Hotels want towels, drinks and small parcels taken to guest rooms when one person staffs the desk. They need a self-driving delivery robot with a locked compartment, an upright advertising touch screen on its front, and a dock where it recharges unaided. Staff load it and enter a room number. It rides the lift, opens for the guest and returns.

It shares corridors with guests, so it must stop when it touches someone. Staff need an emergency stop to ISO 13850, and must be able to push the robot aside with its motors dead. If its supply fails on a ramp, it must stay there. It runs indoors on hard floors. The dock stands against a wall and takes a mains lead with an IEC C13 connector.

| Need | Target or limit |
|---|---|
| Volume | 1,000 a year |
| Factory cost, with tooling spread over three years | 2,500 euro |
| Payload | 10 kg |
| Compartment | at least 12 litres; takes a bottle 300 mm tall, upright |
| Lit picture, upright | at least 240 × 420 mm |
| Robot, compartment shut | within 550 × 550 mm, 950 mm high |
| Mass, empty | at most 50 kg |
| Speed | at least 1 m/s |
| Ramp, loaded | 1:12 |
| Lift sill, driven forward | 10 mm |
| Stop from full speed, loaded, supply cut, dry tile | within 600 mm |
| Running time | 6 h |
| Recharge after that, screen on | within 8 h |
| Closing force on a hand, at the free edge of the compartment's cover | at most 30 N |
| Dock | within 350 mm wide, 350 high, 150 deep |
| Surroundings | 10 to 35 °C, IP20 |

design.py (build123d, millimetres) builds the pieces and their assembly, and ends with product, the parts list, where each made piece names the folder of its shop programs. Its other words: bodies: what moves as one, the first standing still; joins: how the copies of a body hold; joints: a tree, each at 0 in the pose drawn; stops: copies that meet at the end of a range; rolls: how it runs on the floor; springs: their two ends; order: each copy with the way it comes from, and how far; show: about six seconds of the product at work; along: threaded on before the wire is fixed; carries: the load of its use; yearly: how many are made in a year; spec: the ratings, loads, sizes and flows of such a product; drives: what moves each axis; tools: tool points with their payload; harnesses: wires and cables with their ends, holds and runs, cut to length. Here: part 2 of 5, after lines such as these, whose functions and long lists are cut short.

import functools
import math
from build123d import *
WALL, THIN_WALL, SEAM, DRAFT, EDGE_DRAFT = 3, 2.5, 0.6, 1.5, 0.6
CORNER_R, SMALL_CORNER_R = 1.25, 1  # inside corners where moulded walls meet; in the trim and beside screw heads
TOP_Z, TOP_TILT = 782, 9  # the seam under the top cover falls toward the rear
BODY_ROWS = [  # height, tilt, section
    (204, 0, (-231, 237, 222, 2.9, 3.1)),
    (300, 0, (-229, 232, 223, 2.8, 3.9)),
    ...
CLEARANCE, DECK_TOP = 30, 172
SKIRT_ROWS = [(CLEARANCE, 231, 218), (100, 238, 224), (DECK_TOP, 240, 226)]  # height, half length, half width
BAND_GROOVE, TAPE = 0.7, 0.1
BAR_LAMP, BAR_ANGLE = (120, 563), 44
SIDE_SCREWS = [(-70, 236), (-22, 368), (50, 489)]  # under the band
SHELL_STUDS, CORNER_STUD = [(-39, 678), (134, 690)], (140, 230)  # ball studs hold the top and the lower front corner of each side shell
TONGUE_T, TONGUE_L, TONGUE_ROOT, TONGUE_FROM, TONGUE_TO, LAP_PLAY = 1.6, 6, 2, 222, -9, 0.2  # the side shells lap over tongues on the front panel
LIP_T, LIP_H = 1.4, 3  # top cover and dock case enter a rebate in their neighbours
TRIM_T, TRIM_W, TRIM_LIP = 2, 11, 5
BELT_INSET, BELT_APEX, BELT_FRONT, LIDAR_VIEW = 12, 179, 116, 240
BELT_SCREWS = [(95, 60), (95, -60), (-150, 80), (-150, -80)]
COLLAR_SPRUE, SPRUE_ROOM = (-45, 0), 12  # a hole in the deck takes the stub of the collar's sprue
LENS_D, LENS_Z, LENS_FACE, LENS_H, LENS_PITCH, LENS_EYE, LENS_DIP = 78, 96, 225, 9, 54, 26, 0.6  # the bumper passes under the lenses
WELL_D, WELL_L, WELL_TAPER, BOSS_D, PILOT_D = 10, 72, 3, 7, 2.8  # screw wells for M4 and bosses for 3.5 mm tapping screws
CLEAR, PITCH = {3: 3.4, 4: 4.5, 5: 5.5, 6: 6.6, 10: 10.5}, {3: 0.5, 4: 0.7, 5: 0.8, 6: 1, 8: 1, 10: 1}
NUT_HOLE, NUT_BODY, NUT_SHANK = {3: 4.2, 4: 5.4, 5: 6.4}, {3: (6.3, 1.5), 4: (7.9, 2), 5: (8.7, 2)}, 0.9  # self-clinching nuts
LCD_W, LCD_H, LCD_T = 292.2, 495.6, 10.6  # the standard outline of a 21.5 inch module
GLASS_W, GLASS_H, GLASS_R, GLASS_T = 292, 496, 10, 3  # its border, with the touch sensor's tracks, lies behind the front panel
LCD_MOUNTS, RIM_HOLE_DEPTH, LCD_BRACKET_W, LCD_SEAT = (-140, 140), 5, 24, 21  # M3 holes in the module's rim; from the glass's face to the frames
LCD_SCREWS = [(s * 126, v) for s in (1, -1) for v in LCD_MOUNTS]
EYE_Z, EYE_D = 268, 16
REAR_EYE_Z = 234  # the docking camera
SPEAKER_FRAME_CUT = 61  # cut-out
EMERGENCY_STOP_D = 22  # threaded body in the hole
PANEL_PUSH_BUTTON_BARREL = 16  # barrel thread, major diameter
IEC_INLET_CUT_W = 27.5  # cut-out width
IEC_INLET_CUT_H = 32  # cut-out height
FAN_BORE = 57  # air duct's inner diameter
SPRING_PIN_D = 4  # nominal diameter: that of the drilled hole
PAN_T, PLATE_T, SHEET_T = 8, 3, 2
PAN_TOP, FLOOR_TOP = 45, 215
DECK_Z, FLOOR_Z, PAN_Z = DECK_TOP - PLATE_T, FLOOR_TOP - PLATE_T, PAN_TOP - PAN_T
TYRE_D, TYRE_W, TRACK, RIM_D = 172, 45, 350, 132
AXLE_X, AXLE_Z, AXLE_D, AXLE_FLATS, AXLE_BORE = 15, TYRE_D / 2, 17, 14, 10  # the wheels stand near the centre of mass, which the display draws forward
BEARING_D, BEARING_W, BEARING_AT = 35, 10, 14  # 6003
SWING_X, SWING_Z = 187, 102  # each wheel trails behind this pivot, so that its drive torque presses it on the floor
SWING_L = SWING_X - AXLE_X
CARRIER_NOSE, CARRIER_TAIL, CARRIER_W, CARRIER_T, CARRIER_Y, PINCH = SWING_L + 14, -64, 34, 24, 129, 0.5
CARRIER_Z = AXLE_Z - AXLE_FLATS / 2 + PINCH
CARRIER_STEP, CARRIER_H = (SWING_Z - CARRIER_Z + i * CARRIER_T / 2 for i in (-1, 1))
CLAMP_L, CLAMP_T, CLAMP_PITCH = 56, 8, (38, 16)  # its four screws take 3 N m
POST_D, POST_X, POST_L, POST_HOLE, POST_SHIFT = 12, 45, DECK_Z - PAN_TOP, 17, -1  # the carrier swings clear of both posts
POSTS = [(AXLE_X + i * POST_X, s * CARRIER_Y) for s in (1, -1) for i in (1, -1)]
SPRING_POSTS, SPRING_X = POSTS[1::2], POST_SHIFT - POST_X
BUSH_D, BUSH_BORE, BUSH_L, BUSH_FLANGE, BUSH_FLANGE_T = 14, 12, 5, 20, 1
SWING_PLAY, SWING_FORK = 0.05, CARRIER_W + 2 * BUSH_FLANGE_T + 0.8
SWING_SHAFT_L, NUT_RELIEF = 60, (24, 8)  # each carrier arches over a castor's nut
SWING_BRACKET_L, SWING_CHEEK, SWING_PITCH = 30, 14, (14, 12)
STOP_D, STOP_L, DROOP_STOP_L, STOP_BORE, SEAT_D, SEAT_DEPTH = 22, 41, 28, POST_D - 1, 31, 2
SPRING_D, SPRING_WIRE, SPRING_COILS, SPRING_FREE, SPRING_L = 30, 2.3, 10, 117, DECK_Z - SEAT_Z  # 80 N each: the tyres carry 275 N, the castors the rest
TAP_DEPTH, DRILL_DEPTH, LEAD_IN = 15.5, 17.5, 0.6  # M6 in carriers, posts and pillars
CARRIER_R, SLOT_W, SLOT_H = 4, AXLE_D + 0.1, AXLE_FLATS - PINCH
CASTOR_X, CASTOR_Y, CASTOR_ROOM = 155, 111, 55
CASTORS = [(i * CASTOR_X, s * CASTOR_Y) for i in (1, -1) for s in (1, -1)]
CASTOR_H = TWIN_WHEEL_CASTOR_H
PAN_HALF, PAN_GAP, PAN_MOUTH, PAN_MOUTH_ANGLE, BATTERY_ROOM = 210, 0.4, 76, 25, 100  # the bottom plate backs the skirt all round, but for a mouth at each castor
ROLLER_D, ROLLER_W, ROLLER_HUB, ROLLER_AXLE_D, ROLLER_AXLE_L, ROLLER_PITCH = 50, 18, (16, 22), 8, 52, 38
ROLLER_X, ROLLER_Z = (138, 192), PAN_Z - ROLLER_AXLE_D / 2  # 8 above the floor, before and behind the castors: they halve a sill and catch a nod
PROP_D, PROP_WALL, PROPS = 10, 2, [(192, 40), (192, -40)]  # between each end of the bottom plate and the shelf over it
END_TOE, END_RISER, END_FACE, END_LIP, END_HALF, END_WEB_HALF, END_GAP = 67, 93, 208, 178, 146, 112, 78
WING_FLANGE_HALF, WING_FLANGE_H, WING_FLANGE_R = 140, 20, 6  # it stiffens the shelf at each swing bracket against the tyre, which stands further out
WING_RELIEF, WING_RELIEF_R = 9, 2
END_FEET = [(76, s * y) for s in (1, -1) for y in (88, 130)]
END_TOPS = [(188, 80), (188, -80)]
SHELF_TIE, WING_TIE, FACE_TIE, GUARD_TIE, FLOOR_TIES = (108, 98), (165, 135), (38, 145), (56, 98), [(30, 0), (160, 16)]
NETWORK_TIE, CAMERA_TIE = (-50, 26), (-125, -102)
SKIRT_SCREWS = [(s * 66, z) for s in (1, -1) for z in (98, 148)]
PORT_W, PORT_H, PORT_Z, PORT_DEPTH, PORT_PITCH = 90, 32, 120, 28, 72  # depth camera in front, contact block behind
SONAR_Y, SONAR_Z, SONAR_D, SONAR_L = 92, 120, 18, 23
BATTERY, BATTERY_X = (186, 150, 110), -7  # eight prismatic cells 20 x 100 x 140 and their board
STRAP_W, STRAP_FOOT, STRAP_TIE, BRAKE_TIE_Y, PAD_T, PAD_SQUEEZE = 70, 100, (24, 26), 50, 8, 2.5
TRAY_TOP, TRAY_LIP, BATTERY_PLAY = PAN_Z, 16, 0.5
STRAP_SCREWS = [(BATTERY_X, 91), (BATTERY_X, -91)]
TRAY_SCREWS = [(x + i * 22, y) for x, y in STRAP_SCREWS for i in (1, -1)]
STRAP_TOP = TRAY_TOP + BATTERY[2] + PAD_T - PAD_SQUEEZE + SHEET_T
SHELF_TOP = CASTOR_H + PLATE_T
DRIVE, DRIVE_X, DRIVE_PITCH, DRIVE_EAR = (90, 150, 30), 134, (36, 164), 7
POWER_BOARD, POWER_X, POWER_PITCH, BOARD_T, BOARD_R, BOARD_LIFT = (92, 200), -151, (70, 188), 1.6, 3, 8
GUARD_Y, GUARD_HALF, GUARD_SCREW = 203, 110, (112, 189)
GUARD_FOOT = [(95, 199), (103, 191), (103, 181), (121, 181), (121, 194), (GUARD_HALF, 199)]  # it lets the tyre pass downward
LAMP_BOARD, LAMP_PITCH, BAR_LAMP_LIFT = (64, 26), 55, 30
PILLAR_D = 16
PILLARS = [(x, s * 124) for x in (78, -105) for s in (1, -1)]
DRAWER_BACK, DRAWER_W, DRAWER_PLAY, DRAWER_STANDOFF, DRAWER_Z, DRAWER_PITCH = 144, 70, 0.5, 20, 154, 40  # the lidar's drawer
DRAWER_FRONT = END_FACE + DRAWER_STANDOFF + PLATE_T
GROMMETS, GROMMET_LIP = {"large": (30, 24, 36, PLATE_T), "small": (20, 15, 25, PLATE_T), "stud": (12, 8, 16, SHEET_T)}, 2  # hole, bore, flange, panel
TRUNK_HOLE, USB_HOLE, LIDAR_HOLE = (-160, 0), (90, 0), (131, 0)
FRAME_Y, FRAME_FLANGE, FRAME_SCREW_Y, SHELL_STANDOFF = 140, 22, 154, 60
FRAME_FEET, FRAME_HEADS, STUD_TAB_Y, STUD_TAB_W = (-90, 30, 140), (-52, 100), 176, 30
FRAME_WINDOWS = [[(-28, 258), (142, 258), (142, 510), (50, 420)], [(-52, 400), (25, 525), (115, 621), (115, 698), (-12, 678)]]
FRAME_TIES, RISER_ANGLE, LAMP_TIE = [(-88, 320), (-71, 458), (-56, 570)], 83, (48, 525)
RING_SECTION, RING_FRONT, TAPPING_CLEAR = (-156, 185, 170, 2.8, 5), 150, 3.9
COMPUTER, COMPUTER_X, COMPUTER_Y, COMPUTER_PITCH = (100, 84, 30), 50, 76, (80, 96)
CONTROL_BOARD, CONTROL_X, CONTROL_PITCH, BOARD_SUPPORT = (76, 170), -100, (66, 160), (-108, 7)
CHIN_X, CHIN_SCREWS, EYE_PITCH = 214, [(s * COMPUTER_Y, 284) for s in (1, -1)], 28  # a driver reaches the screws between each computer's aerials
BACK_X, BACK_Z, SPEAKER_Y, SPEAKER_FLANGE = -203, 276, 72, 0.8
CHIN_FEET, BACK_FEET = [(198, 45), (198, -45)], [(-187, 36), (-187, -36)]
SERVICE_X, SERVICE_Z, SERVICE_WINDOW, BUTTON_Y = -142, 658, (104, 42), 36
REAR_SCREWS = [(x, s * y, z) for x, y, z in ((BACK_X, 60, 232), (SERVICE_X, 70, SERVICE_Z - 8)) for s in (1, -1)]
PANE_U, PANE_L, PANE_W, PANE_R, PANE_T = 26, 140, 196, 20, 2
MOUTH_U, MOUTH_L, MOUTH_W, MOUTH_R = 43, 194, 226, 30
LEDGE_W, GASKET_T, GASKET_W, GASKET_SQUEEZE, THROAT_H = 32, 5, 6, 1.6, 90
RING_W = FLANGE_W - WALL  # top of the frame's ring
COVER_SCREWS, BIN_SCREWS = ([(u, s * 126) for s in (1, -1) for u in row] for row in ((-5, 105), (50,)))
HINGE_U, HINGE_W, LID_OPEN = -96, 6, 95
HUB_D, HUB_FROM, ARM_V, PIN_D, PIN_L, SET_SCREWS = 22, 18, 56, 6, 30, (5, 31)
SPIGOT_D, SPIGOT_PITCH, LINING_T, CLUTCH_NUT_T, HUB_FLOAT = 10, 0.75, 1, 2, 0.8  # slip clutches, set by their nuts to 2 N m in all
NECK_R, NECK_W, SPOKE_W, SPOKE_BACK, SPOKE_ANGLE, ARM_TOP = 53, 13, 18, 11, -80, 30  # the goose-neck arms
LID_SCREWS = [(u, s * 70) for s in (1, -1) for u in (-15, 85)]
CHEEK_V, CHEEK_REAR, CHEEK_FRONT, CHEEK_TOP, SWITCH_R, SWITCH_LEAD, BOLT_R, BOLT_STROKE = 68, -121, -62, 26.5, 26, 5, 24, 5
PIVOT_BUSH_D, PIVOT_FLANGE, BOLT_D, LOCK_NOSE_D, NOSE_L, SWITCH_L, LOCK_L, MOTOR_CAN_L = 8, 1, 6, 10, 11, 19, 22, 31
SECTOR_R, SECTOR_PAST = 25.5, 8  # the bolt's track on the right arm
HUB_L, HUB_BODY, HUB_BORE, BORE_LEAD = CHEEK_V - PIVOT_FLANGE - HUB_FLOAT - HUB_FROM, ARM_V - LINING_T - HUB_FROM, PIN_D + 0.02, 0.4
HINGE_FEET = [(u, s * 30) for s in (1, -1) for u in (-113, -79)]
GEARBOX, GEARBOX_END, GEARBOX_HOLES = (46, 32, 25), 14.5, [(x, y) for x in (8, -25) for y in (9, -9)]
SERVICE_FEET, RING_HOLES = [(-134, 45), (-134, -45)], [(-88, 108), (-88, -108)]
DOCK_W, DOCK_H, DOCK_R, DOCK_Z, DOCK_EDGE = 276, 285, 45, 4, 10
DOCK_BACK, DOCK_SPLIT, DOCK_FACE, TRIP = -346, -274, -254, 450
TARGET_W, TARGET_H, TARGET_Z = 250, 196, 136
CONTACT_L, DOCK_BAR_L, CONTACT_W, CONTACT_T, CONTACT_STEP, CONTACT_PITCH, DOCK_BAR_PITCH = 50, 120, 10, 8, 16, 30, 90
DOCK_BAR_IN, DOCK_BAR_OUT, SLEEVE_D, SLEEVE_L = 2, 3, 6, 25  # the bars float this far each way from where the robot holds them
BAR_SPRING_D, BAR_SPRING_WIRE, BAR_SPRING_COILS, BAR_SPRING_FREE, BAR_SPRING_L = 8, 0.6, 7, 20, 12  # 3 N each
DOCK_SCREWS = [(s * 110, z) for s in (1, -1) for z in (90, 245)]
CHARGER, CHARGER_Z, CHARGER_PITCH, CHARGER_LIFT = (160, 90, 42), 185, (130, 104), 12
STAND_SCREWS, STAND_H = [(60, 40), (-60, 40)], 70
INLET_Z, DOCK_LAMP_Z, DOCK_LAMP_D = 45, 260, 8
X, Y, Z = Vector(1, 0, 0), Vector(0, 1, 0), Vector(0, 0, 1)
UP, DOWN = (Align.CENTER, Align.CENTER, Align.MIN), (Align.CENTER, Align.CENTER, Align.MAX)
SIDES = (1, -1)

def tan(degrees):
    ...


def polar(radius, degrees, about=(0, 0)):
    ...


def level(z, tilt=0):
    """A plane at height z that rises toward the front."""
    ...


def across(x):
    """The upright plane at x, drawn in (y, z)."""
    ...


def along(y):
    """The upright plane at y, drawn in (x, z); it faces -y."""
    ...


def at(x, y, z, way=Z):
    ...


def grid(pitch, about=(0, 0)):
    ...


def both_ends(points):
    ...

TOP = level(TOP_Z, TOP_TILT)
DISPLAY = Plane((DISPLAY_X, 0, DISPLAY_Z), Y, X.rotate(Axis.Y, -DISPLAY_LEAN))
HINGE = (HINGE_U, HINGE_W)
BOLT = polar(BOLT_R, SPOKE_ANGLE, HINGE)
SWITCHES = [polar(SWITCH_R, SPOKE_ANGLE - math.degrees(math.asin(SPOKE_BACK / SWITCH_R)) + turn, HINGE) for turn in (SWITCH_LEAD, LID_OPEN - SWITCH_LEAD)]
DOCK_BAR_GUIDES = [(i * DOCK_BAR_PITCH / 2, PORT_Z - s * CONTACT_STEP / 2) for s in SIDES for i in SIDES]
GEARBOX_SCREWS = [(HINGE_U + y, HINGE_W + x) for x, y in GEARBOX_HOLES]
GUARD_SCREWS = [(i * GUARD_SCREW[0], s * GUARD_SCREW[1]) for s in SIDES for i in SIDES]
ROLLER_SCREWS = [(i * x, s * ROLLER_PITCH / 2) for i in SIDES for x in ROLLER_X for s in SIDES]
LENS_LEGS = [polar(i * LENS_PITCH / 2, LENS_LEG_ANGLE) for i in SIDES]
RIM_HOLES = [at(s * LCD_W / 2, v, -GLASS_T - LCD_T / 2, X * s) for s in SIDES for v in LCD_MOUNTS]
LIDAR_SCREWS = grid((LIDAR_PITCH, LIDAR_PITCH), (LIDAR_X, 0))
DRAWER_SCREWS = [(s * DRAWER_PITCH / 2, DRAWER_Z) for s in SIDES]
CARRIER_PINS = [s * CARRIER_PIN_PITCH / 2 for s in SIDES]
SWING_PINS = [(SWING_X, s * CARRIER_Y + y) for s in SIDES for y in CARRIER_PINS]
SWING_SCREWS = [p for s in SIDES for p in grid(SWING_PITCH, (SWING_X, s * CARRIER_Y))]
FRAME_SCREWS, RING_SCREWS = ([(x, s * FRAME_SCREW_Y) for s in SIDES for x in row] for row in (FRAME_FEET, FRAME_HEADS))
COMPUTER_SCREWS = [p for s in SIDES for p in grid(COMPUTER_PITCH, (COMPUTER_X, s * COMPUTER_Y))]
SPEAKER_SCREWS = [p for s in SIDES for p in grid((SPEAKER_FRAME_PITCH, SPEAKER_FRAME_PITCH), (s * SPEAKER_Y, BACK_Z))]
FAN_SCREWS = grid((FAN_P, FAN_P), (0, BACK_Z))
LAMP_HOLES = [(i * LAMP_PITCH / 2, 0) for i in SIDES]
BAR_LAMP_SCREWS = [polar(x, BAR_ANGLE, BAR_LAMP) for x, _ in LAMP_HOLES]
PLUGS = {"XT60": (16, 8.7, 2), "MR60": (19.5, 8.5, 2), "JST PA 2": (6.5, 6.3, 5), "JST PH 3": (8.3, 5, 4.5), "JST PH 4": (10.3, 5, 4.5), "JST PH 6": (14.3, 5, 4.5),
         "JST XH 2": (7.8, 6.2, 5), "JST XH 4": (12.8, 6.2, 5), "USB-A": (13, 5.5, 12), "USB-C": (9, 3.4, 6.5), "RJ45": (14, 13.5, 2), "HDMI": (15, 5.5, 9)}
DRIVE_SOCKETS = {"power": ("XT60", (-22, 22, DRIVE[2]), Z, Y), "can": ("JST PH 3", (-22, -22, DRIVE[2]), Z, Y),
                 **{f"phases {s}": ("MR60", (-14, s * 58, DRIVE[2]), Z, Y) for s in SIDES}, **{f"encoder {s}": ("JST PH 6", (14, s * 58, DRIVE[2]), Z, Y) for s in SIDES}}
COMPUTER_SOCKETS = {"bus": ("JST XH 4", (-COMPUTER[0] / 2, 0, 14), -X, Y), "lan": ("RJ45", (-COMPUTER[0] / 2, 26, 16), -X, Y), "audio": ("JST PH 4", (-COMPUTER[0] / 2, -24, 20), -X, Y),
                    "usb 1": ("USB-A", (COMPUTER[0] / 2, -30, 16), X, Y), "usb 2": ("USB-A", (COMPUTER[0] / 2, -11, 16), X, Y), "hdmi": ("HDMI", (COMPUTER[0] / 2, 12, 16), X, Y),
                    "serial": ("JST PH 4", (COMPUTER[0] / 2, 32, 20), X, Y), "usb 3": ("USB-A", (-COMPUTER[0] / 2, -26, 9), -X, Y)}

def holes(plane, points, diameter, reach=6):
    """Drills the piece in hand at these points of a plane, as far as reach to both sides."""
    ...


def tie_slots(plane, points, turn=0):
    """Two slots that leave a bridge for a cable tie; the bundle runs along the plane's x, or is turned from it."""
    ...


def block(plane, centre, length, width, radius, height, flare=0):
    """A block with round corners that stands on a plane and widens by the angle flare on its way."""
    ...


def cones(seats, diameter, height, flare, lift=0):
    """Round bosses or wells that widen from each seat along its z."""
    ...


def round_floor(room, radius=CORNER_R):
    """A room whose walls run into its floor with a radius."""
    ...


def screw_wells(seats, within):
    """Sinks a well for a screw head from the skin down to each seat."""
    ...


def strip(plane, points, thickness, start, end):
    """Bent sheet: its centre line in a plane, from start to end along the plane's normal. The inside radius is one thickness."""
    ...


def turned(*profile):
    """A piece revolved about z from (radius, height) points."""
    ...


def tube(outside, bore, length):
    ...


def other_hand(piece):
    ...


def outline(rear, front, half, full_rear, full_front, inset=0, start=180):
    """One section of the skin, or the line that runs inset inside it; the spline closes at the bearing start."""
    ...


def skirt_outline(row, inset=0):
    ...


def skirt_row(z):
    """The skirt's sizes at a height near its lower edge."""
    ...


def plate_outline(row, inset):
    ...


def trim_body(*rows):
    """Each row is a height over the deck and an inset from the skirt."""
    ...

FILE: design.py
def make_rim_trim():
    """Bonded round a skirt's upper edge, it covers the gap to the deck and comes off with the skirt."""
    with BuildPart() as trim:
        add(trim_body((-TRIM_LIP, -TRIM_T), (TRIM_T - 1, 0.2 - TRIM_T), (TRIM_T, 1.2 - TRIM_T)))
        add(trim_body((-TRIM_LIP - 1, -1.5 * TAPE), (0, -0.5 * TAPE)), mode=Mode.SUBTRACT)
        fillet(trim.faces().filter_by(Plane.XY).sort_by(Axis.Z)[1].edges(), SMALL_CORNER_R)
        split(bisect_by=across(SEAM / 2))
        add(trim_body((-1, TRIM_W), (TRIM_T + 1, TRIM_W - 1)), mode=Mode.SUBTRACT)
    return trim.part


def belt_body(inset, bottom, top):
    """Follows the base behind the wheels, and falls back in a V from the lidar's field of view."""
    slope, lean = tan(LIDAR_VIEW / 2 - 90), [(z, inset + (FLOOR_Z - z) * tan(DRAFT)) for z in (bottom, top)]
    with BuildPart() as solid:
        for z, less in lean:
            apex, front = BELT_APEX - less * math.hypot(1, slope), BELT_FRONT - less
            with BuildSketch(level(z)) as wedge:
                Polygon((front, -(apex - front) / slope), (front, (apex - front) / slope), (apex - 260 * slope, 260), (-300, 260), (-300, -260), (apex - 260 * slope, -260), align=None)
                fillet(wedge.vertices().group_by(Axis.X)[-1], 30 - less)
        loft(ruled=True)
        loft([level(z) * plate_outline(SKIRT_ROWS[-1], BELT_INSET + less) for z, less in lean], ruled=True, mode=Mode.INTERSECT)
    return solid.part


def make_lidar_collar():
    with BuildPart() as belt:
        add(belt_body(0, DECK_TOP, FLOOR_Z - 0.5))
        add(round_floor(belt_body(THIN_WALL, DECK_TOP + THIN_WALL, FLOOR_Z)), mode=Mode.SUBTRACT)
        floor = level(DECK_TOP)
        with BuildSketch(floor):  # the tyres rise into the belt
            with Locations(*[(AXLE_X, s * TRACK / 2) for s in SIDES]):
                RectangleRounded(100, TYRE_W + 6, 20)
        extrude(amount=WALL, mode=Mode.SUBTRACT)
        holes(floor, PILLARS, PILLAR_D + 1)
        holes(floor, POSTS + [(-x, y) for x, y in END_TOPS], 14)
        holes(floor, [TRUNK_HOLE, USB_HOLE], GROMMETS["large"][2] + 2)
        holes(floor, BELT_SCREWS, CLEAR[4])
    return belt.part


def make_hub_lens():
    """Its face lies on z = 0; two legs reach back to the wheel guard."""
    legs = [at(x, y, GUARD_Y + SHEET_T - LENS_FACE) for x, y in LENS_LEGS]
    with BuildPart() as lens:
        Cone(LENS_D / 2, LENS_D / 2 - 0.3, LENS_H, align=DOWN)
        fillet(lens.edges().sort_by(Axis.Z)[-1], 2)
        Cone(LENS_EYE / 2 - 3 * LENS_DIP, LENS_EYE / 2, LENS_DIP, align=DOWN, mode=Mode.SUBTRACT)  # sunken centre
        with Locations((0, 0, -THIN_WALL)):
            Cone(LENS_D / 2 - 2, LENS_D / 2 - 2.3, LENS_H, align=DOWN, mode=Mode.SUBTRACT)
        fillet(lens.edges(Select.LAST).sort_by(Axis.Z)[-1], CORNER_R)
        add(cones(legs, BOSS_D, LENS_FACE - GUARD_Y - SHEET_T - 1, 0.6))
        add(cones(legs, PILOT_D, 16, -0.5), mode=Mode.SUBTRACT)
    return lens.part


def make_contact_block():
    bosses = [at(s * PORT_PITCH / 2, 0, 0) for s in SIDES]
    with BuildPart() as cup:
        add(block(Plane.XY, (0, 0), PORT_W, PORT_H, 6, PORT_DEPTH, -1))
        add(block(Plane.XY, (0, 0), PORT_W - 2 * THIN_WALL, PORT_H - 2 * THIN_WALL, 3.5, PORT_DEPTH - WALL, -1), mode=Mode.SUBTRACT)
        add(cones(bosses, BOSS_D, PORT_DEPTH - 1, 0.6))
        add([block(Plane.XY, (s * (PORT_PITCH / 2 + 5), 0), 5, 1.6, 0.5, PORT_DEPTH - 1, 0.6) for s in SIDES])  # ties each boss to the wall
        add(cones(bosses, PILOT_D, PORT_DEPTH - WALL, -0.5), mode=Mode.SUBTRACT)
        holes(level(PORT_DEPTH), grid((CONTACT_PITCH, CONTACT_STEP)), SLEEVE_D + 0.3)
    return cup.part


# ---------------------------------------------------------------- mouldings of the dock
def dock_body(inset, end, past=0):
    """One half of the dock, from the split, or from past it, to its end."""
    way = 1 if end > DOCK_SPLIT else -1
    with BuildPart() as solid:
        for x in (DOCK_SPLIT - way * past, end - way * inset):
            less = inset + way * (x - DOCK_SPLIT) * tan(DRAFT)
            with BuildSketch(across(x)) as section:
                with Locations((0, DOCK_Z + DOCK_H / 2)):
                    Rectangle(DOCK_W - 2 * less, DOCK_H - 2 * less)
                fillet(section.vertices().group_by(Axis.Y)[-1], DOCK_R - less)
                fillet(section.vertices().group_by(Axis.Y)[0], 16 - less)
        loft(ruled=True)
        fillet(solid.faces().sort_by(Axis.X)[-1 if way > 0 else 0].edges(), DOCK_EDGE - inset)
    return solid.part


def dock_plug(inset, height):
    """Fills the mouth of the dock's front to within inset of its skin."""
    with BuildPart() as plug:
        add(dock_body(inset, DOCK_FACE))
        split(bisect_by=across(DOCK_SPLIT + height), keep=Keep.BOTTOM)
    return plug.part


DOCK_SEATS = [at(DOCK_SPLIT, y, z, -X) for y, z in DOCK_SCREWS]
DOCK_BAR_X = DOCK_FACE + DOCK_BAR_IN
GUIDE_SEATS, BAR_SPRING_SEATS = ([at(x, y, z, X) for y, z in DOCK_BAR_GUIDES] for x in (DOCK_SPLIT, DOCK_BAR_X - BAR_SPRING_L))
STAND_SEATS = [at(DOCK_BACK, y, z, X) for y, z in STAND_SCREWS]
CHARGER_SEATS = [at(DOCK_BACK + WALL + CHARGER_LIFT, y, z, -X) for y, z in grid(CHARGER_PITCH, (0, CHARGER_Z))]


def inlet_notch():
    with BuildPart() as notch:
        with BuildSketch(along(-DOCK_W / 2)):
            with Locations((DOCK_SPLIT + LIP_H, INLET_Z)):
                Trapezoid(IEC_INLET_CUT_W + 0.6, IEC_INLET_CUT_H + LIP_H + 0.2, 89.4, rotation=90, align=(Align.CENTER, Align.MIN))
        extrude(amount=8, both=True)
    return notch.part


def make_dock_case():
    with BuildPart() as case:
        add(dock_body(0, DOCK_BACK))
        add(dock_plug(WALL - LIP_T, LIP_H))
        add(dock_body(WALL, DOCK_BACK, LIP_H), mode=Mode.SUBTRACT)
        screw_wells(DOCK_SEATS, dock_body(1, DOCK_BACK))
        add(cones(CHARGER_SEATS, BOSS_D, CHARGER_LIFT + 1, 1))
        add(cones(CHARGER_SEATS, PILOT_D, CHARGER_LIFT, -0.5), mode=Mode.SUBTRACT)
        add(inlet_notch(), mode=Mode.SUBTRACT)
        with BuildSketch(across(DOCK_BACK)):  # vents under and over the charger
            with Locations((0, 100), (0, 260)):
                with GridLocations(10, 0, 13, 1):
                    SlotOverall(22, 3, rotation=90)
        extrude(amount=WALL, mode=Mode.SUBTRACT)
        add(cones(STAND_SEATS, BOSS_D + 0.5, 13.5, -1, 1))  # blind, so that no screw reaches in to the mains
        add(cones(STAND_SEATS, PILOT_D, 12, -0.5), mode=Mode.SUBTRACT)
    return case.part


def make_dock_front():
    bosses = [at(DOCK_SPLIT, y, z, X) for y, z in DOCK_SCREWS]
    with BuildPart() as front:
        add(dock_body(0, DOCK_FACE))
        add(dock_body(WALL, DOCK_FACE), mode=Mode.SUBTRACT)
        add(dock_plug(WALL - LIP_T - LAP_PLAY, LIP_H + LAP_PLAY), mode=Mode.SUBTRACT)
        add(cones(bosses, BOSS_D, DOCK_FACE - DOCK_SPLIT - 2, 0.6))
        add(cones(bosses, PILOT_D, DOCK_FACE - DOCK_SPLIT - WALL, -0.5), mode=Mode.SUBTRACT)
        add(cones(GUIDE_SEATS, 12.5, DOCK_FACE - DOCK_SPLIT - 2, 1))  # guides of the bars, with a well for each spring
        add(cones(GUIDE_SEATS, SLEEVE_D + 0.5, 12, 0.6), mode=Mode.SUBTRACT)
        add(cones(BAR_SPRING_SEATS, BAR_SPRING_D + 1, BAR_SPRING_L, 1), mode=Mode.SUBTRACT)
        holes(across(DOCK_FACE), [(0, DOCK_LAMP_Z)], DOCK_LAMP_D + 0.2)
    return front.part


def make_dock_target():
    """The dark ground against which the docking camera sees the three reflectors."""
    with BuildPart() as target:
        with BuildSketch():
            RectangleRounded(TARGET_W, TARGET_H, 16)
            with Locations((0, PORT_Z - TARGET_Z)):
                RectangleRounded(DOCK_BAR_L + 6, CONTACT_STEP + CONTACT_W + 6, 3, mode=Mode.SUBTRACT)
        extrude(amount=PANE_T)
    return target.part


# ---------------------------------------------------------------- sheet metal
def wheel_arches(length, thickness):
    with BuildSketch() as arches:
        with Locations(*[(AXLE_X, s * TRACK / 2) for s in SIDES]):
            RectangleRounded(length, TYRE_W + 7, 6)
    extrude(arches.sketch, amount=thickness, mode=Mode.SUBTRACT)


def make_bottom_plate():
    """Its edge stands behind the bumper. The battery and each hub motor with its clamp come out downward through it."""
    with BuildPart() as plate:
        with BuildSketch() as shape:
            add(skirt_outline(skirt_row(PAN_Z), WALL + PAN_GAP))
            Rectangle(TRACK, 2 * PAN_HALF, align=(Align.MIN, Align.CENTER), mode=Mode.INTERSECT)
            with Locations(*[Pos(CASTOR_X, s * CASTOR_Y) * Rot(0, 0, s * PAN_MOUTH_ANGLE) for s in SIDES]):
                Circle(CASTOR_ROOM, mode=Mode.SUBTRACT)
                Rectangle(2 * CASTOR_ROOM, PAN_MOUTH, align=(Align.MIN, Align.CENTER), mode=Mode.SUBTRACT)
            fillet(shape.vertices().filter_by(lambda v: v.X > CASTOR_X), 3)
            with Locations((sum(ROLLER_X) / 2, 0)):
                RectangleRounded(ROLLER_X[1] - ROLLER_X[0] + ROLLER_D + 4, ROLLER_HUB[1] + 1, 3, mode=Mode.SUBTRACT)
        extrude(amount=PAN_T, dir=Z)
        mirror(about=Plane.YZ)
        with BuildSketch():
            with Locations((BATTERY_X, 0)):
                RectangleRounded(BATTERY[0] + 7, BATTERY[1] + 2, 2)
            with Locations(*[(AXLE_X, s * (CARRIER_Y + 5)) for s in SIDES]):
                RectangleRounded(CLAMP_L + 6, CARRIER_W + 16, 6)
        extrude(amount=PAN_T, mode=Mode.SUBTRACT)
        wheel_arches(TYRE_D + 5, PAN_T)
        for points, diameter in ((POSTS, CLEAR[6]), (both_ends(END_FEET + PROPS), CLEAR[5]), (STRAP_SCREWS + TRAY_SCREWS + GUARD_SCREWS + ROLLER_SCREWS, CLEAR[4])):
            holes(Plane.XY, points, diameter, PAN_T)
    return plate.part


def make_end_frame():
    """Carries two castors and a shelf, the sensors of its end and the skirt, and props the deck."""
    half, face = PLATE_T / 2, across(END_FACE)
    with BuildPart() as frame:
        add(strip(Plane.XZ, [(END_TOE, PAN_TOP + half), (END_RISER + half, PAN_TOP + half), (END_RISER + half, CASTOR_H + half), (END_FACE - half, CASTOR_H + half),
                             (END_FACE - half, DECK_Z - half), (END_LIP, DECK_Z - half)], PLATE_T, -END_HALF, END_HALF))
        add(block(Plane.XY, (0, 0), 2 * (BATTERY_ROOM + PLATE_T), 2 * END_GAP, PLATE_T, DECK_Z), mode=Mode.SUBTRACT)  # room for the battery between the legs
        for s in SIDES:  # beside the face, its bend runs on as a low flange, which ends in a relief clear of the skirt
            add(block(face, (s * END_HALF, FLOOR_Z), 2 * (END_HALF - END_WEB_HALF), 2 * (FLOOR_Z - CASTOR_H - WING_FLANGE_H), WING_FLANGE_R, END_LIP - END_FACE), mode=Mode.SUBTRACT)
            add(block(level(CASTOR_H), (END_FACE, s * END_HALF), 2 * WING_RELIEF, 2 * (END_HALF - WING_FLANGE_HALF), WING_RELIEF_R, WING_FLANGE_H), mode=Mode.SUBTRACT)
        holes(level(PAN_TOP), END_FEET, NUT_HOLE[5])
        holes(level(DECK_Z), END_TOPS, NUT_HOLE[5])
        holes(level(CASTOR_H), CASTORS[:2], CLEAR[10])
        holes(level(CASTOR_H), SWING_SCREWS + SWING_PINS, CLEAR[5])
        holes(level(CASTOR_H), PROPS, NUT_HOLE[5])
        holes(level(CASTOR_H), grid(DRIVE_PITCH, (DRIVE_X, 0)), CLEAR[4])  # drive and power board are screwed from below, and leave sideways
        holes(level(CASTOR_H), grid(POWER_PITCH, (-POWER_X, 0)), CLEAR[3])
        holes(face, SKIRT_SCREWS + DRAWER_SCREWS, NUT_HOLE[4])
        holes(face, [(s * PORT_PITCH / 2, PORT_Z) for s in SIDES], CLEAR[4])
        holes(face, [(s * SONAR_Y, SONAR_Z) for s in SIDES], GROMMETS["small"][0])
        tie_slots(level(CASTOR_H), [(x, s * y) for x, y in (SHELF_TIE, WING_TIE) for s in SIDES])
        tie_slots(face, [(s * FACE_TIE[0], FACE_TIE[1]) for s in SIDES])
        add(block(face, (0, PORT_Z), 60, PORT_H - 6, 6, -PLATE_T), mode=Mode.SUBTRACT)
    return frame.part


def make_deck():
    with BuildPart() as plate:
        extrude(plate_outline(SKIRT_ROWS[-1], WALL + 2), amount=PLATE_T, dir=Z)
        wheel_arches(120, PLATE_T)
        holes(Plane.XY, POSTS + PILLARS, CLEAR[6])
        holes(Plane.XY, both_ends(END_TOPS), CLEAR[5])
        holes(Plane.XY, BELT_SCREWS, NUT_HOLE[4])
        holes(Plane.XY, [COLLAR_SPRUE], SPRUE_ROOM)
        holes(Plane.XY, [TRUNK_HOLE, USB_HOLE], GROMMETS["large"][0])
        add(block(Plane.XY, (DRAWER_FRONT, 0), 2 * (DRAWER_FRONT - DRAWER_BACK + DRAWER_PLAY), DRAWER_W + 2 * DRAWER_PLAY, 4, PLATE_T), mode=Mode.SUBTRACT)
    return plate.part


def make_lidar_drawer():
    """Lies flush in the deck, on the end frame's lip; with the front skirt off, two screws free it and the lidar."""
    x, top = DRAWER_FRONT - PLATE_T / 2, DECK_TOP - PLATE_T / 2
    with BuildPart() as drawer:
        add(strip(Plane.XZ, [(DRAWER_BACK, top), (x, top), (x, DRAWER_Z - 7)], PLATE_T, -DRAWER_W / 2, DRAWER_W / 2))
        fillet(drawer.edges().filter_by(Axis.X).group_by(Axis.Z)[0] + drawer.edges().filter_by(Axis.Z).group_by(Axis.X)[0], 4)
        holes(level(top), LIDAR_SCREWS, 3)
        holes(across(x), DRAWER_SCREWS, CLEAR[4] + 0.3)
    return drawer.part


def make_swing_bracket():
    """Holds the swing shaft's bushes on the front shelf. The carrier's pins are driven out through the holes in its foot."""
    y, foot, pivot = (SWING_FORK + PLATE_T) / 2, PLATE_T / 2, SWING_Z - SHELF_TOP
    with BuildPart() as bracket:
        add(strip(Plane.YZ, [(-y, pivot + SWING_CHEEK), (-y, foot), (y, foot), (y, pivot + SWING_CHEEK)], PLATE_T, -SWING_BRACKET_L / 2, SWING_BRACKET_L / 2))
        fillet(bracket.edges().filter_by(Axis.Y).group_by(Axis.Z)[-1], 10)
        holes(Plane.XY, grid(SWING_PITCH), NUT_HOLE[5])
        holes(Plane.XY, [(0, pin) for pin in CARRIER_PINS], CLEAR[5])
        holes(Plane.XZ, [(0, pivot)], BUSH_D, 2 * y)
    return bracket.part

def make_body_floor():
    with BuildPart() as plate:
        extrude(outline(*BODY_ROWS[0][2], WALL + 1.5), amount=PLATE_T, dir=Z)
        holes(Plane.XY, PILLARS, CLEAR[6])
        holes(Plane.XY, FRAME_SCREWS, NUT_HOLE[5])
        holes(Plane.XY, CHIN_FEET + BACK_FEET, NUT_HOLE[4])
        holes(Plane.XY, COMPUTER_SCREWS + grid(CONTROL_PITCH, (CONTROL_X, 0)) + [BOARD_SUPPORT], 3)
        holes(Plane.XY, [TRUNK_HOLE, USB_HOLE], GROMMETS["large"][0])
        holes(Plane.XY, [LIDAR_HOLE], GROMMETS["small"][0])
        tie_slots(Plane.XY, FLOOR_TIES + [CAMERA_TIE])
        tie_slots(Plane.XY, [NETWORK_TIE], 90)
    return plate.part


def make_battery_tray():
    """Closes the bottom plate from below."""
    floor, (front, rear) = TRAY_TOP - SHEET_T / 2, (BATTERY_X + i * ((BATTERY[0] + SHEET_T) / 2 + BATTERY_PLAY) for i in SIDES)
    with BuildPart() as tray:
        add(strip(Plane.XZ, [(rear, TRAY_TOP + TRAY_LIP), (rear, floor), (front, floor), (front, TRAY_TOP + TRAY_LIP)], SHEET_T, -BATTERY[1] / 2, BATTERY[1] / 2))
        fillet(tray.edges().filter_by(Axis.X).group_by(Axis.Z)[-1], 5)
        add(block(level(TRAY_TOP), (BATTERY_X, 0), STRAP_W, 2 * STRAP_FOOT, 4, -SHEET_T))
        holes(level(TRAY_TOP), TRAY_SCREWS, CLEAR[4])
        holes(level(TRAY_TOP), STRAP_SCREWS, 9)  # clears the heads of the strap's own screws
    return tray.part


def make_battery_strap():
    foot, top, side = PAN_TOP + SHEET_T / 2, STRAP_TOP - SHEET_T / 2, (BATTERY[1] + SHEET_T) / 2 + BATTERY_PLAY
    with BuildPart() as strap:
        add(strip(across(BATTERY_X), [(-STRAP_FOOT, foot), (-side, foot), (-side, top), (side, top), (side, foot), (STRAP_FOOT, foot)], SHEET_T, -STRAP_W / 2, STRAP_W / 2))
        holes(level(PAN_TOP), STRAP_SCREWS + TRAY_SCREWS, NUT_HOLE[4])
        tie_slots(level(STRAP_TOP), [p for y in (STRAP_TIE[1], BRAKE_TIE_Y) for p in grid((2 * STRAP_TIE[0], 2 * y), (BATTERY_X, 0))])
    return strap.part


def make_battery_pad():
    return block(Plane.XY, (0, 0), 2 * STRAP_TIE[0] - 12, BATTERY[1] - 16, 4, PAD_T)


def make_wheel_guard():
    """Stands outside the left wheel and carries the hub's lamp; two screws from below free it with lamp and lens."""
    half, wall, (neck, *_), (reach, toe) = SHEET_T / 2, along(GUARD_Y), GUARD_FOOT[0], GUARD_FOOT[3]
    with BuildPart() as guard:
        add(strip(Plane.YZ, [(toe, PAN_TOP + half), (GUARD_Y + half, PAN_TOP + half), (GUARD_Y + half, LENS_Z + 50)], SHEET_T, -reach, reach))
        with BuildSketch(wall) as shape:
            Polygon(*[(i * x, z) for i in SIDES for x, z in [(reach, 0), (reach, PAN_TOP + 15), (30, LENS_Z + 38)][::i]], align=None)
            fillet(shape.vertices().group_by(Axis.Y)[-1], 15)
            with Locations((0, PAN_TOP)):
                Rectangle(2 * neck, 6 * SHEET_T, mode=Mode.SUBTRACT)
        extrude(amount=30, both=True, mode=Mode.INTERSECT)
        with BuildSketch():
            Polygon(*[(i * x, y) for i in SIDES for x, y in [*GUARD_FOOT, (GUARD_HALF, LENS_FACE)][::i]], align=None)
        extrude(amount=DECK_Z, mode=Mode.INTERSECT)
        holes(level(PAN_TOP), GUARD_SCREWS, NUT_HOLE[4])
        holes(wall, [(i * LAMP_PITCH / 2, LENS_Z) for i in SIDES], NUT_HOLE[3])
        holes(wall, [(x, LENS_Z - y) for x, y in LENS_LEGS], TAPPING_CLEAR)
        tie_slots(wall, [(i * GUARD_TIE[0], GUARD_TIE[1]) for i in SIDES])
    return guard.part


def make_display_bracket():
    """From a hole in the display's rim to a side frame's flange, in the display's coordinates."""
    x, back = (LCD_W + SHEET_T) / 2, SHEET_T / 2 - LCD_SEAT
    with BuildPart() as bracket:
        add(strip(Plane.XZ, [(FRAME_Y - FRAME_FLANGE, back), (x, back), (x, -GLASS_T - 0.5)], SHEET_T, -LCD_BRACKET_W / 2, LCD_BRACKET_W / 2))
        fillet(bracket.edges().filter_by(Axis.X).group_by(Axis.Z)[-1] + bracket.edges().filter_by(Axis.Z).group_by(Axis.X)[0], 3)
        holes(across(x), [(0, RIM_HOLES[0].position.Z)], CLEAR[3])
        holes(level(back), [(LCD_SCREWS[0][0], 0)], NUT_HOLE[4])
    return bracket.part


@functools.cache
def make_left_frame():
    half, bend, web = SHEET_T / 2, 2 * SHEET_T, along(FRAME_Y)
    y, under, back, tab = FRAME_Y - half, RING_W - PLATE_T, -LCD_SEAT, CORNER_STUD[0] - STUD_TAB_W / 2
    corners = [DISPLAY.from_local_coords((0, v, back - bend)) for v in (-215, 165)] + [TOP.from_local_coords((u, 0, under - bend)) for u in (130, -75)]
    with BuildPart() as frame:
        with BuildSketch(web):
            Polygon((-120, FLOOR_TOP + bend), (165, FLOOR_TOP + bend), *[(p.X, p.Z) for p in corners], align=None)
        extrude(amount=SHEET_T)
        with BuildSketch(web) as windows:
            for window in FRAME_WINDOWS:
                Polygon(*window, align=None)
            fillet(windows.vertices(), 12)
        extrude(amount=SHEET_T, mode=Mode.SUBTRACT)
        add(strip(Plane.YZ, [(y, FLOOR_TOP + 10), (y, FLOOR_TOP + half), (FRAME_Y + FRAME_FLANGE, FLOOR_TOP + half)], SHEET_T, -105, tab))
        add(strip(Plane.YZ, [(y, FLOOR_TOP + 10), (y, FLOOR_TOP + half), (STUD_TAB_Y - half, FLOOR_TOP + half), (STUD_TAB_Y - half, CORNER_STUD[1] + 11)], SHEET_T, tab, tab + STUD_TAB_W))
        fillet(frame.edges().filter_by(Axis.Y).group_by(Axis.Y)[-1].group_by(Axis.Z)[-1], 8)
        add(strip(Plane(TOP.origin, Y, TOP.x_dir), [(y, under - 10), (y, under - half), (FRAME_Y + FRAME_FLANGE, under - half)], SHEET_T, -64, 118))
        add(strip(Plane(DISPLAY.origin, Y, -DISPLAY.y_dir), [(y, back - 10), (y, back - half), (FRAME_Y - FRAME_FLANGE, back - half)], SHEET_T, -155, 205))
        holes(level(FLOOR_TOP), FRAME_SCREWS, CLEAR[5])
        holes(TOP.offset(under), RING_SCREWS, CLEAR[5])
        holes(DISPLAY.offset(back), LCD_SCREWS, CLEAR[4])
        holes(web, SIDE_SCREWS, NUT_HOLE[4])
        holes(web, BAR_LAMP_SCREWS, NUT_HOLE[3])
        holes(web, SHELL_STUDS, GROMMETS["stud"][0])
        holes(along(STUD_TAB_Y), [CORNER_STUD], GROMMETS["stud"][0])
        tie_slots(web, FRAME_TIES, RISER_ANGLE)
        tie_slots(web, [LAMP_TIE], BAR_ANGLE)
    return frame.part


def make_right_frame():
    return other_hand(make_left_frame())


def make_top_ring():
    with BuildPart() as ring:
        with BuildSketch():
            add(outline(*RING_SECTION, start=0))
            split(bisect_by=Plane.YZ.offset(RING_FRONT), keep=Keep.BOTTOM)
            with Locations((MOUTH_U - 0.7, 0)):
                RectangleRounded(MOUTH_L + 5, MOUTH_W + 5, MOUTH_R + 2, mode=Mode.SUBTRACT)
        extrude(amount=PLATE_T, dir=Z)
        holes(Plane.XY, RING_SCREWS, NUT_HOLE[5])
        holes(Plane.XY, BIN_SCREWS + HINGE_FEET, NUT_HOLE[4])
        holes(Plane.XY, COVER_SCREWS, CLEAR[6])
        holes(Plane.XY, SERVICE_FEET, CLEAR[4])
        holes(Plane.XY, RING_HOLES, GROMMETS["small"][0])
        holes(Plane.XY, [(HINGE_U, 0)], 24)
    return ring.part


def make_chin_bracket():
    x, foot, (half, top) = CHIN_X - SHEET_T / 2, FLOOR_TOP + SHEET_T / 2, (size + 8 for size in CHIN_SCREWS[0])
    with BuildPart() as bracket:
        add(strip(Plane.XZ, [(CHIN_X - 24, foot), (x, foot), (x, top)], SHEET_T, -half, half))
        fillet(bracket.edges().filter_by(Axis.X).group_by(Axis.Z)[-1], 5)
        holes(level(FLOOR_TOP), CHIN_FEET, CLEAR[4])
        holes(across(x), CHIN_SCREWS, TAPPING_CLEAR)
        holes(across(x), [(s * EYE_PITCH / 2, EYE_Z) for s in SIDES], CLEAR[3])
        holes(across(x), [(0, EYE_Z)], 18)
    return bracket.part


def make_back_bracket():
    x, foot = BACK_X + SHEET_T / 2, FLOOR_TOP + SHEET_T / 2
    with BuildPart() as bracket:
        add(strip(Plane.XZ, [(BACK_X + 23, foot), (x, foot), (x, BACK_Z + 37)], SHEET_T, -108, 108))
        fillet(bracket.edges().filter_by(Axis.X).group_by(Axis.Z)[-1], 5)
        holes(level(FLOOR_TOP), BACK_FEET, CLEAR[4])
        holes(across(x), [p[1:] for p in REAR_SCREWS[:2]] + FAN_SCREWS, NUT_HOLE[4])
        holes(across(x), SPEAKER_SCREWS, NUT_HOLE[3])
        holes(across(x), [(0, BACK_Z)], FAN_BORE)
        holes(across(x), [(s * EYE_PITCH / 2, REAR_EYE_Z) for s in SIDES], CLEAR[3])
        holes(across(x), [(0, REAR_EYE_Z)], 18)
        holes(across(x), [(s * SPEAKER_Y, BACK_Z) for s in SIDES], SPEAKER_FRAME_CUT)
    return bracket.part


def make_service_plate():
    x, w = SERVICE_X + SHEET_T / 2, RING_W - PLATE_T - SHEET_T / 2
    end = TOP.from_local_coords((SERVICE_FEET[0][0] + 9, 0, w))
    with BuildPart() as plate:
        add(strip(Plane.XZ, [(x, SERVICE_Z - 28), (x, end.Z + (x - end.X) * tan(TOP_TILT)), (end.X, end.Z)], SHEET_T, -80, 80))
        fillet(plate.edges().filter_by(Axis.X).group_by(Axis.Z)[0], 5)
        with Locations(*[(x, s * 80, SERVICE_Z + 6) for s in SIDES]):
            Box(80, 48, 60, align=UP, mode=Mode.SUBTRACT)
        holes(TOP.offset(w), SERVICE_FEET, NUT_HOLE[4])
        holes(across(x), [p[1:] for p in REAR_SCREWS[2:]], NUT_HOLE[4])
        holes(across(x), [(0, SERVICE_Z)], EMERGENCY_STOP_D + 0.3)  # IEC 60947-5-1 mounting hole
        holes(across(x), [(s * BUTTON_Y, SERVICE_Z) for s in SIDES], PANEL_PUSH_BUTTON_BARREL + 0.2)
    return plate.part


def make_hinge_bracket():
    """Its two lips stop the arms just past the open position."""
    v, foot, top, shoulder = CHEEK_V + PLATE_T / 2, RING_W + PLATE_T / 2, CHEEK_TOP - PLATE_T / 2, CHEEK_TOP - 2 * PLATE_T - 2
    with BuildPart() as bracket:
        add(strip(Plane.YZ, [(2 - ARM_V, top), (-v, top), (-v, foot), (v, foot), (v, top), (ARM_V - 2, top)], PLATE_T, CHEEK_REAR, CHEEK_FRONT))
        with BuildSketch(Plane.XZ) as side:
            Polygon((CHEEK_REAR, RING_W), (CHEEK_FRONT, RING_W), (CHEEK_FRONT, CHEEK_TOP), (HINGE_U + 6, CHEEK_TOP), (HINGE_U + 6, shoulder), (HINGE_U - 11, shoulder),
                    (CHEEK_REAR, RING_W + 12), align=None)
            fillet(side.vertices().sort_by_distance((HINGE_U - 11, shoulder))[0], 8)
        extrude(amount=2 * v, both=True, mode=Mode.INTERSECT)
        holes(Plane.XZ, [HINGE], PIVOT_BUSH_D, 2 * v)
        holes(along(v), SWITCHES, 8)
        holes(along(-v), [BOLT], LOCK_NOSE_D)
        holes(level(foot), HINGE_FEET, CLEAR[4])
        holes(level(foot), [(HINGE_U, 0)], 18)
    return bracket.part


def make_motor_bracket():
    v, foot = GEARBOX[2] / 2 + SHEET_T / 2, RING_W + PLATE_T + SHEET_T / 2
    with BuildPart() as bracket:
        add(strip(Plane.YZ, [(v, HINGE_W + GEARBOX_END), (v, foot), (HINGE_FEET[0][1] + 8, foot)], SHEET_T, HINGE_U - 23, HINGE_U + 23))
        fillet(bracket.edges().filter_by(Axis.Y).group_by(Axis.Z)[-1], 12)
        holes(along(v), [HINGE], 11.5)
        holes(along(v), GEARBOX_SCREWS, CLEAR[3] + 0.5)  # lets the motor line up with the hinge
        holes(level(foot), HINGE_FEET[:2], CLEAR[4])
    return bracket.part


@functools.cache
def make_left_arm():
    """A goose neck, which swings round the edge of the top cover."""
    side, v, top, end = along(ARM_V + PLATE_T), ARM_V + PLATE_T / 2, ARM_TOP - 2 * PLATE_T, LID_SCREWS[1][0] + 10
    with BuildPart() as arm:
        with BuildSketch(side):
            with Locations(Pos(*HINGE) * Rot(0, 0, SPOKE_ANGLE)):
                Circle(NECK_R + NECK_W)
                Circle(NECK_R, mode=Mode.SUBTRACT)
                with Locations((0, -SPOKE_BACK)):
                    Rectangle(200, 100, align=(Align.CENTER, Align.MAX), mode=Mode.SUBTRACT)
                    Rectangle(NECK_R + 2, SPOKE_W, align=(Align.MIN, Align.MIN))
                Circle(SPOKE_BACK)
            with Locations((HINGE_U, top)):
                Rectangle(200, 100, align=(Align.CENTER, Align.MIN), mode=Mode.SUBTRACT)
            with Locations((end, top)):
                Rectangle(end - HINGE_U - NECK_R - 2, NECK_W, align=(Align.MAX, Align.MAX))
        extrude(amount=PLATE_T)
        add(strip(Plane.YZ, [(v, top - 5), (v, ARM_TOP - PLATE_T / 2), (LID_SCREWS[0][1] + 8, ARM_TOP - PLATE_T / 2)], PLATE_T, LID_SCREWS[0][0] - 10, end))
        fillet(arm.edges().filter_by(Axis.Z).group_by(Axis.Y)[-1] + arm.edges().filter_by(Axis.Y).group_by(Axis.X)[-1].group_by(Axis.Z)[0], 6)
        holes(level(ARM_TOP), LID_SCREWS[:2], CLEAR[4] + 0.3)
        holes(side, [HINGE], SPIGOT_D + 0.3)
    return arm.part


def make_right_arm():
    """The lock's bolt rides on the sector while the lid is open, and drops into its hole as the lid shuts."""
    side, sweep = along(-ARM_V), LID_OPEN + SECTOR_PAST
    with BuildPart() as arm:
        add(other_hand(make_left_arm()))
        with BuildSketch(side):
            Polygon(HINGE, *[polar(2 * SECTOR_R, SPOKE_ANGLE - share * sweep, HINGE) for share in (1, 0.5, 0)], align=None)
            with Locations(HINGE):
                Circle(SECTOR_R, mode=Mode.INTERSECT)
                Circle(SPOKE_BACK - 1, mode=Mode.SUBTRACT)
        extrude(amount=PLATE_T)
        holes(side, [BOLT], BOLT_D + 0.8)
    return arm.part


def make_dock_stand():
    x = DOCK_BACK - SHEET_T / 2
    with BuildPart() as stand:
        add(strip(Plane.XZ, [(DOCK_FACE + 22, SHEET_T / 2), (x, SHEET_T / 2), (x, STAND_H)], SHEET_T, -DOCK_W / 2, DOCK_W / 2))
        fillet(stand.edges().filter_by(Axis.X).group_by(Axis.Z)[-1] + stand.edges().filter_by(Axis.Z).group_by(Axis.X)[-1], 12)
        holes(across(x), STAND_SCREWS, TAPPING_CLEAR)
        holes(Plane.XY, [(DOCK_FACE + 11, s * 100) for s in SIDES], CLEAR[5])  # for floor anchors
    return stand.part


# ---------------------------------------------------------------- machined pieces
def tapped_hole(size, thread, depth):
    """A blind tapped hole from z = 0 downward, with the drill's point."""
    core = (size - PITCH[size]) / 2
    return turned((0, 0), (0, -depth - core * tan(31)), (core, -depth), (core, -thread), (size / 2, -thread), (size / 2, 0))


def stay(diameter, length):
    with BuildPart() as rod:
        Cylinder(diameter / 2, length, align=UP)
        chamfer(rod.edges().filter_by(GeomType.CIRCLE), LEAD_IN)
        with Locations(at(0, 0, length), at(0, 0, 0, -Z)):
            add(tapped_hole(6, TAP_DEPTH, DRILL_DEPTH), mode=Mode.SUBTRACT)
    return rod.part


def make_slide_post():
    return stay(POST_D, POST_L)


def make_pillar():
    return stay(PILLAR_D, FLOOR_Z - DECK_TOP)


def make_cover_post():
    return stay(PILLAR_D, THROAT_H + WALL)


def make_wheel_carrier():
    """A trailing arm. The motor's axle lies in the slot underneath, and the clamp plate pinches it by its flats."""
    with BuildPart() as carrier:
        add(block(level(CARRIER_STEP), ((CARRIER_NOSE + CARRIER_TAIL) / 2, 0), CARRIER_NOSE - CARRIER_TAIL, CARRIER_W, CARRIER_R, CARRIER_T))
        Box(CLAMP_L, CARRIER_W, CARRIER_STEP, align=UP)
        holes(Plane.XZ, [(SWING_L, SWING_Z - CARRIER_Z)], BUSH_BORE, CARRIER_W)
        chamfer(carrier.edges().filter_by(GeomType.CIRCLE).filter_by(lambda e: abs(e.radius - BUSH_BORE / 2) < 0.01), LEAD_IN)
        holes(Plane.XY, [(SWING_L, y) for y in CARRIER_PINS], SPRING_PIN_D, CARRIER_H)
        with Locations((CASTOR_X - AXLE_X, 0, CARRIER_STEP)):
            Box(NUT_RELIEF[0], CARRIER_W, NUT_RELIEF[1], align=UP, mode=Mode.SUBTRACT)
        holes(Plane.XY, [(i * POST_X + POST_SHIFT, 0) for i in SIDES], POST_HOLE, CARRIER_H)
        holes(level(CARRIER_H), [(SPRING_X, 0)], SEAT_D, SEAT_DEPTH)
        Box(SLOT_W, CARRIER_W, SLOT_H, align=UP, mode=Mode.SUBTRACT)
        with Locations(*[at(x, y, 0, -Z) for x, y in grid(CLAMP_PITCH)]):
            add(tapped_hole(6, TAP_DEPTH, DRILL_DEPTH), mode=Mode.SUBTRACT)
    return carrier.part


def make_swing_shaft():
    """The pivot of one carrier, so that each wheel follows the floor on its own spring. Its ends stand out of the bushes, as a grip to line up the pins' holes."""
    with BuildPart() as shaft:
        Cylinder((BUSH_BORE - SWING_PLAY) / 2, SWING_SHAFT_L)
        chamfer(shaft.edges().filter_by(GeomType.CIRCLE), LEAD_IN)
        holes(Plane.XZ, [(0, y) for y in CARRIER_PINS], SPRING_PIN_D, BUSH_BORE)
    return shaft.part


def make_roller_axle():
    """Its roller's load presses it against the bottom plate; two screws keep it there."""
    with BuildPart() as axle:
        Cylinder(ROLLER_AXLE_D / 2, ROLLER_AXLE_L)
        chamfer(axle.edges().filter_by(GeomType.CIRCLE), LEAD_IN)
        holes(Plane.XZ, [(0, s * ROLLER_PITCH / 2) for s in SIDES], 4)
    return axle.part


def make_plate_spacer():
    return tube(PROP_D, PROP_D - 2 * PROP_WALL, CASTOR_H - PAN_TOP)


def make_axle_clamp():
    with BuildPart() as clamp:
        with BuildSketch():
            RectangleRounded(CLAMP_L, CARRIER_W, 4)
        extrude(amount=CLAMP_T)
        holes(Plane.XY, grid(CLAMP_PITCH), CLEAR[6], CLAMP_T)
    return clamp.part


def make_wheel_spring():  # the coil is drawn as its envelope
    return tube(SPRING_D, SPRING_D - 2 * SPRING_WIRE, SPRING_L)


def make_contact_spring():  # the coil is drawn as its envelope
    return tube(BAR_SPRING_D, BAR_SPRING_D - 2 * BAR_SPRING_WIRE, BAR_SPRING_L)


def make_bump_stop():
    return tube(STOP_D, STOP_BORE, STOP_L)


def make_droop_stop():
    return tube(STOP_D, STOP_BORE, DROOP_STOP_L)


def make_arm_hub():
    """Takes the motor's shaft at one end and the hinge pin at the other; the arm and its slip clutch sit on the spigot."""
    with BuildPart() as hub:
        Cylinder(HUB_D / 2, HUB_BODY, align=UP)
        chamfer(hub.edges().filter_by(GeomType.CIRCLE), LEAD_IN)
        Cylinder(SPIGOT_D / 2, HUB_L, align=UP)
        chamfer(hub.edges().sort_by(Axis.Z)[-1], LEAD_IN)
        Hole(HUB_BORE / 2)
        chamfer(hub.edges().filter_by(GeomType.CIRCLE).group_by(SortBy.RADIUS)[0], BORE_LEAD)
        with Locations(*[at(0, 0, z, X) for z in SET_SCREWS]):
            Cylinder(2, HUB_D, align=UP, mode=Mode.SUBTRACT)
    return hub.part


def contact(length, pitch):
    with BuildPart() as bar:
        Box(length, CONTACT_W, CONTACT_T, align=UP)
        with GridLocations(pitch, 0, 2, 1):
            Hole(2)
    return bar.part


def make_charging_contact():
    return contact(CONTACT_L, CONTACT_PITCH)


def make_dock_bar():
    return contact(DOCK_BAR_L, DOCK_BAR_PITCH)


# ---------------------------------------------------------------- circuit boards
def bare_board(size, screws):
    with BuildPart() as board:
        with BuildSketch():
            RectangleRounded(*size, BOARD_R)
        extrude(amount=BOARD_T)
        holes(Plane.XY, screws, 3.2)
    return board.part


def make_power_board():
    return bare_board(POWER_BOARD, grid(POWER_PITCH))


def make_control_board():
    return bare_board(CONTROL_BOARD, grid(CONTROL_PITCH))


def make_lamp_board():
    return bare_board(LAMP_BOARD, LAMP_HOLES)


# ---------------------------------------------------------------- bought units, to their catalogue sizes
def sockets(table):
    """Sinks a unit's sockets into the piece in hand."""
    for kind, place, out, row in table.values():
        with Locations(Plane(place, row, out).location):
            Box(*PLUGS[kind], align=DOWN, mode=Mode.SUBTRACT)


def stator_teeth(mode):
    with PolarLocations(46, 27):
        Box(14, 6, 22, mode=mode)


def make_motor_stator():  # hollow axle with two flats, and 27 teeth; z points outward
    inner_end, flats_end = CARRIER_Y - CARRIER_W / 2 - TRACK / 2, CARRIER_Y + CARRIER_W / 2 - TRACK / 2
    with BuildPart() as stator:
        add(turned((0, 4), (AXLE_BORE / 2, 4), (AXLE_BORE / 2, inner_end), (AXLE_D / 2 - 0.02, inner_end), (AXLE_D / 2 - 0.02, -8.9), (11, -8.9), (11, -2), (34, -2), (34, -11),
                   (40, -11), (40, 11), (34, 11), (34, 2), (11, 2), (11, 8.9), (AXLE_D / 2 - 0.02, 8.9), (AXLE_D / 2 - 0.02, 19), (0, 19)))
        stator_teeth(Mode.ADD)
        with Locations(*[(0, s * (AXLE_FLATS / 2 + 2), inner_end) for s in SIDES]):
            Box(AXLE_D, 4, flats_end - inner_end, align=UP, mode=Mode.SUBTRACT)
    return stator.part


def make_motor_winding():
    with BuildPart() as winding:
        add(turned((41, -12), (43, -14), (49, -14), (51, -12), (51, 12), (49, 14), (43, 14), (41, 12)))
        stator_teeth(Mode.SUBTRACT)
    return winding.part


def make_motor_rotor():  # rim and side covers with 30 magnets
    seat, face = BEARING_AT + BEARING_W / 2, TYRE_W / 2 - 0.5
    with BuildPart() as rotor:
        add(turned((0, face), (0, 19.5), (14, 19.5), (14, seat), (BEARING_D / 2, seat), (BEARING_D / 2, 9), (22, 9), (24, 16), (57, 16), (57, -16), (24, -16), (22, -9),
                   (BEARING_D / 2, -9), (BEARING_D / 2, -seat), (14, -seat), (14, -19.5), (9, -19.5), (9, -face), (24, -face), (28, -19), (60, -19), (62, -face),
                   (RIM_D / 2, -face), (RIM_D / 2, face), (62, face), (60, 19), (28, 19), (24, face)))
        with PolarLocations(56, 30):
            Box(4, 9, 24)
    return rotor.part


def make_motor_tyre():
    with BuildPart() as tyre:
        Cylinder(TYRE_D / 2, TYRE_W)
        fillet(tyre.edges().filter_by(GeomType.CIRCLE), 10)
        Hole(RIM_D / 2)
        with Locations((0, 0, -7), (0, 0, 5)):
            add(tube(TYRE_D + 2, TYRE_D - 4, 2), mode=Mode.SUBTRACT)
    return tyre.part


def make_motor_bearing():
    with BuildPart() as bearing:
        Cylinder(BEARING_D / 2, BEARING_W)
        Hole(AXLE_D / 2)
        with Locations((0, 0, BEARING_W / 2 - 0.5), (0, 0, -BEARING_W / 2)):
            add(tube(BEARING_D - 5, AXLE_D + 6, 0.5), mode=Mode.SUBTRACT)
    return bearing.part


def make_motor_encoder():
    return tube(56, 22, 4)


def make_motor_brake():  # without current, its springs press a lined plate on the rotor's cover
    return turned((25, 2), (33.5, 2), (33.5, 12.5), (32.5, 12.5), (32.5, 13), (33.5, 13), (33.5, 15.7), (25, 15.7))


def make_battery():
    with BuildPart() as pack:
        Box(*BATTERY, align=UP)
        fillet(pack.edges(), 4)
    return pack.part


def finned_box(size, pitch, screw, table, fins, ear=SHEET_T):
    """A unit in an aluminium case with four ears."""
    with BuildPart() as unit:
        with BuildSketch():
            RectangleRounded(*size[:2], 3)
        extrude(amount=size[2])
        with BuildSketch():
            with GridLocations(pitch[0], 0, 2, 1):
                SlotCenterToCenter(pitch[1], 10, rotation=90)
        extrude(amount=ear)
        holes(Plane.XY, grid(pitch), screw, ear)
        with Locations((0, 0, size[2])):
            with GridLocations(6, 0, fins, 1):
                Box(3, size[1], 10, mode=Mode.SUBTRACT)
        sockets(table)
    return unit.part


def make_servo_drive():
    return finned_box(DRIVE, DRIVE_PITCH, 4, DRIVE_SOCKETS, 3, DRIVE_EAR)


def make_computer():  # with its Wi-Fi and 4G aerials
    with BuildPart() as computer:
        add(finned_box(COMPUTER, COMPUTER_PITCH, CLEAR[3], COMPUTER_SOCKETS, 11))
        with Locations(*[(42, s * 30, COMPUTER[2]) for s in SIDES]):
            Cone(4.5, 3.5, 45, align=UP)
    return computer.part


def make_charger():
    return finned_box(CHARGER, CHARGER_PITCH, TAPPING_CLEAR, {}, 20)
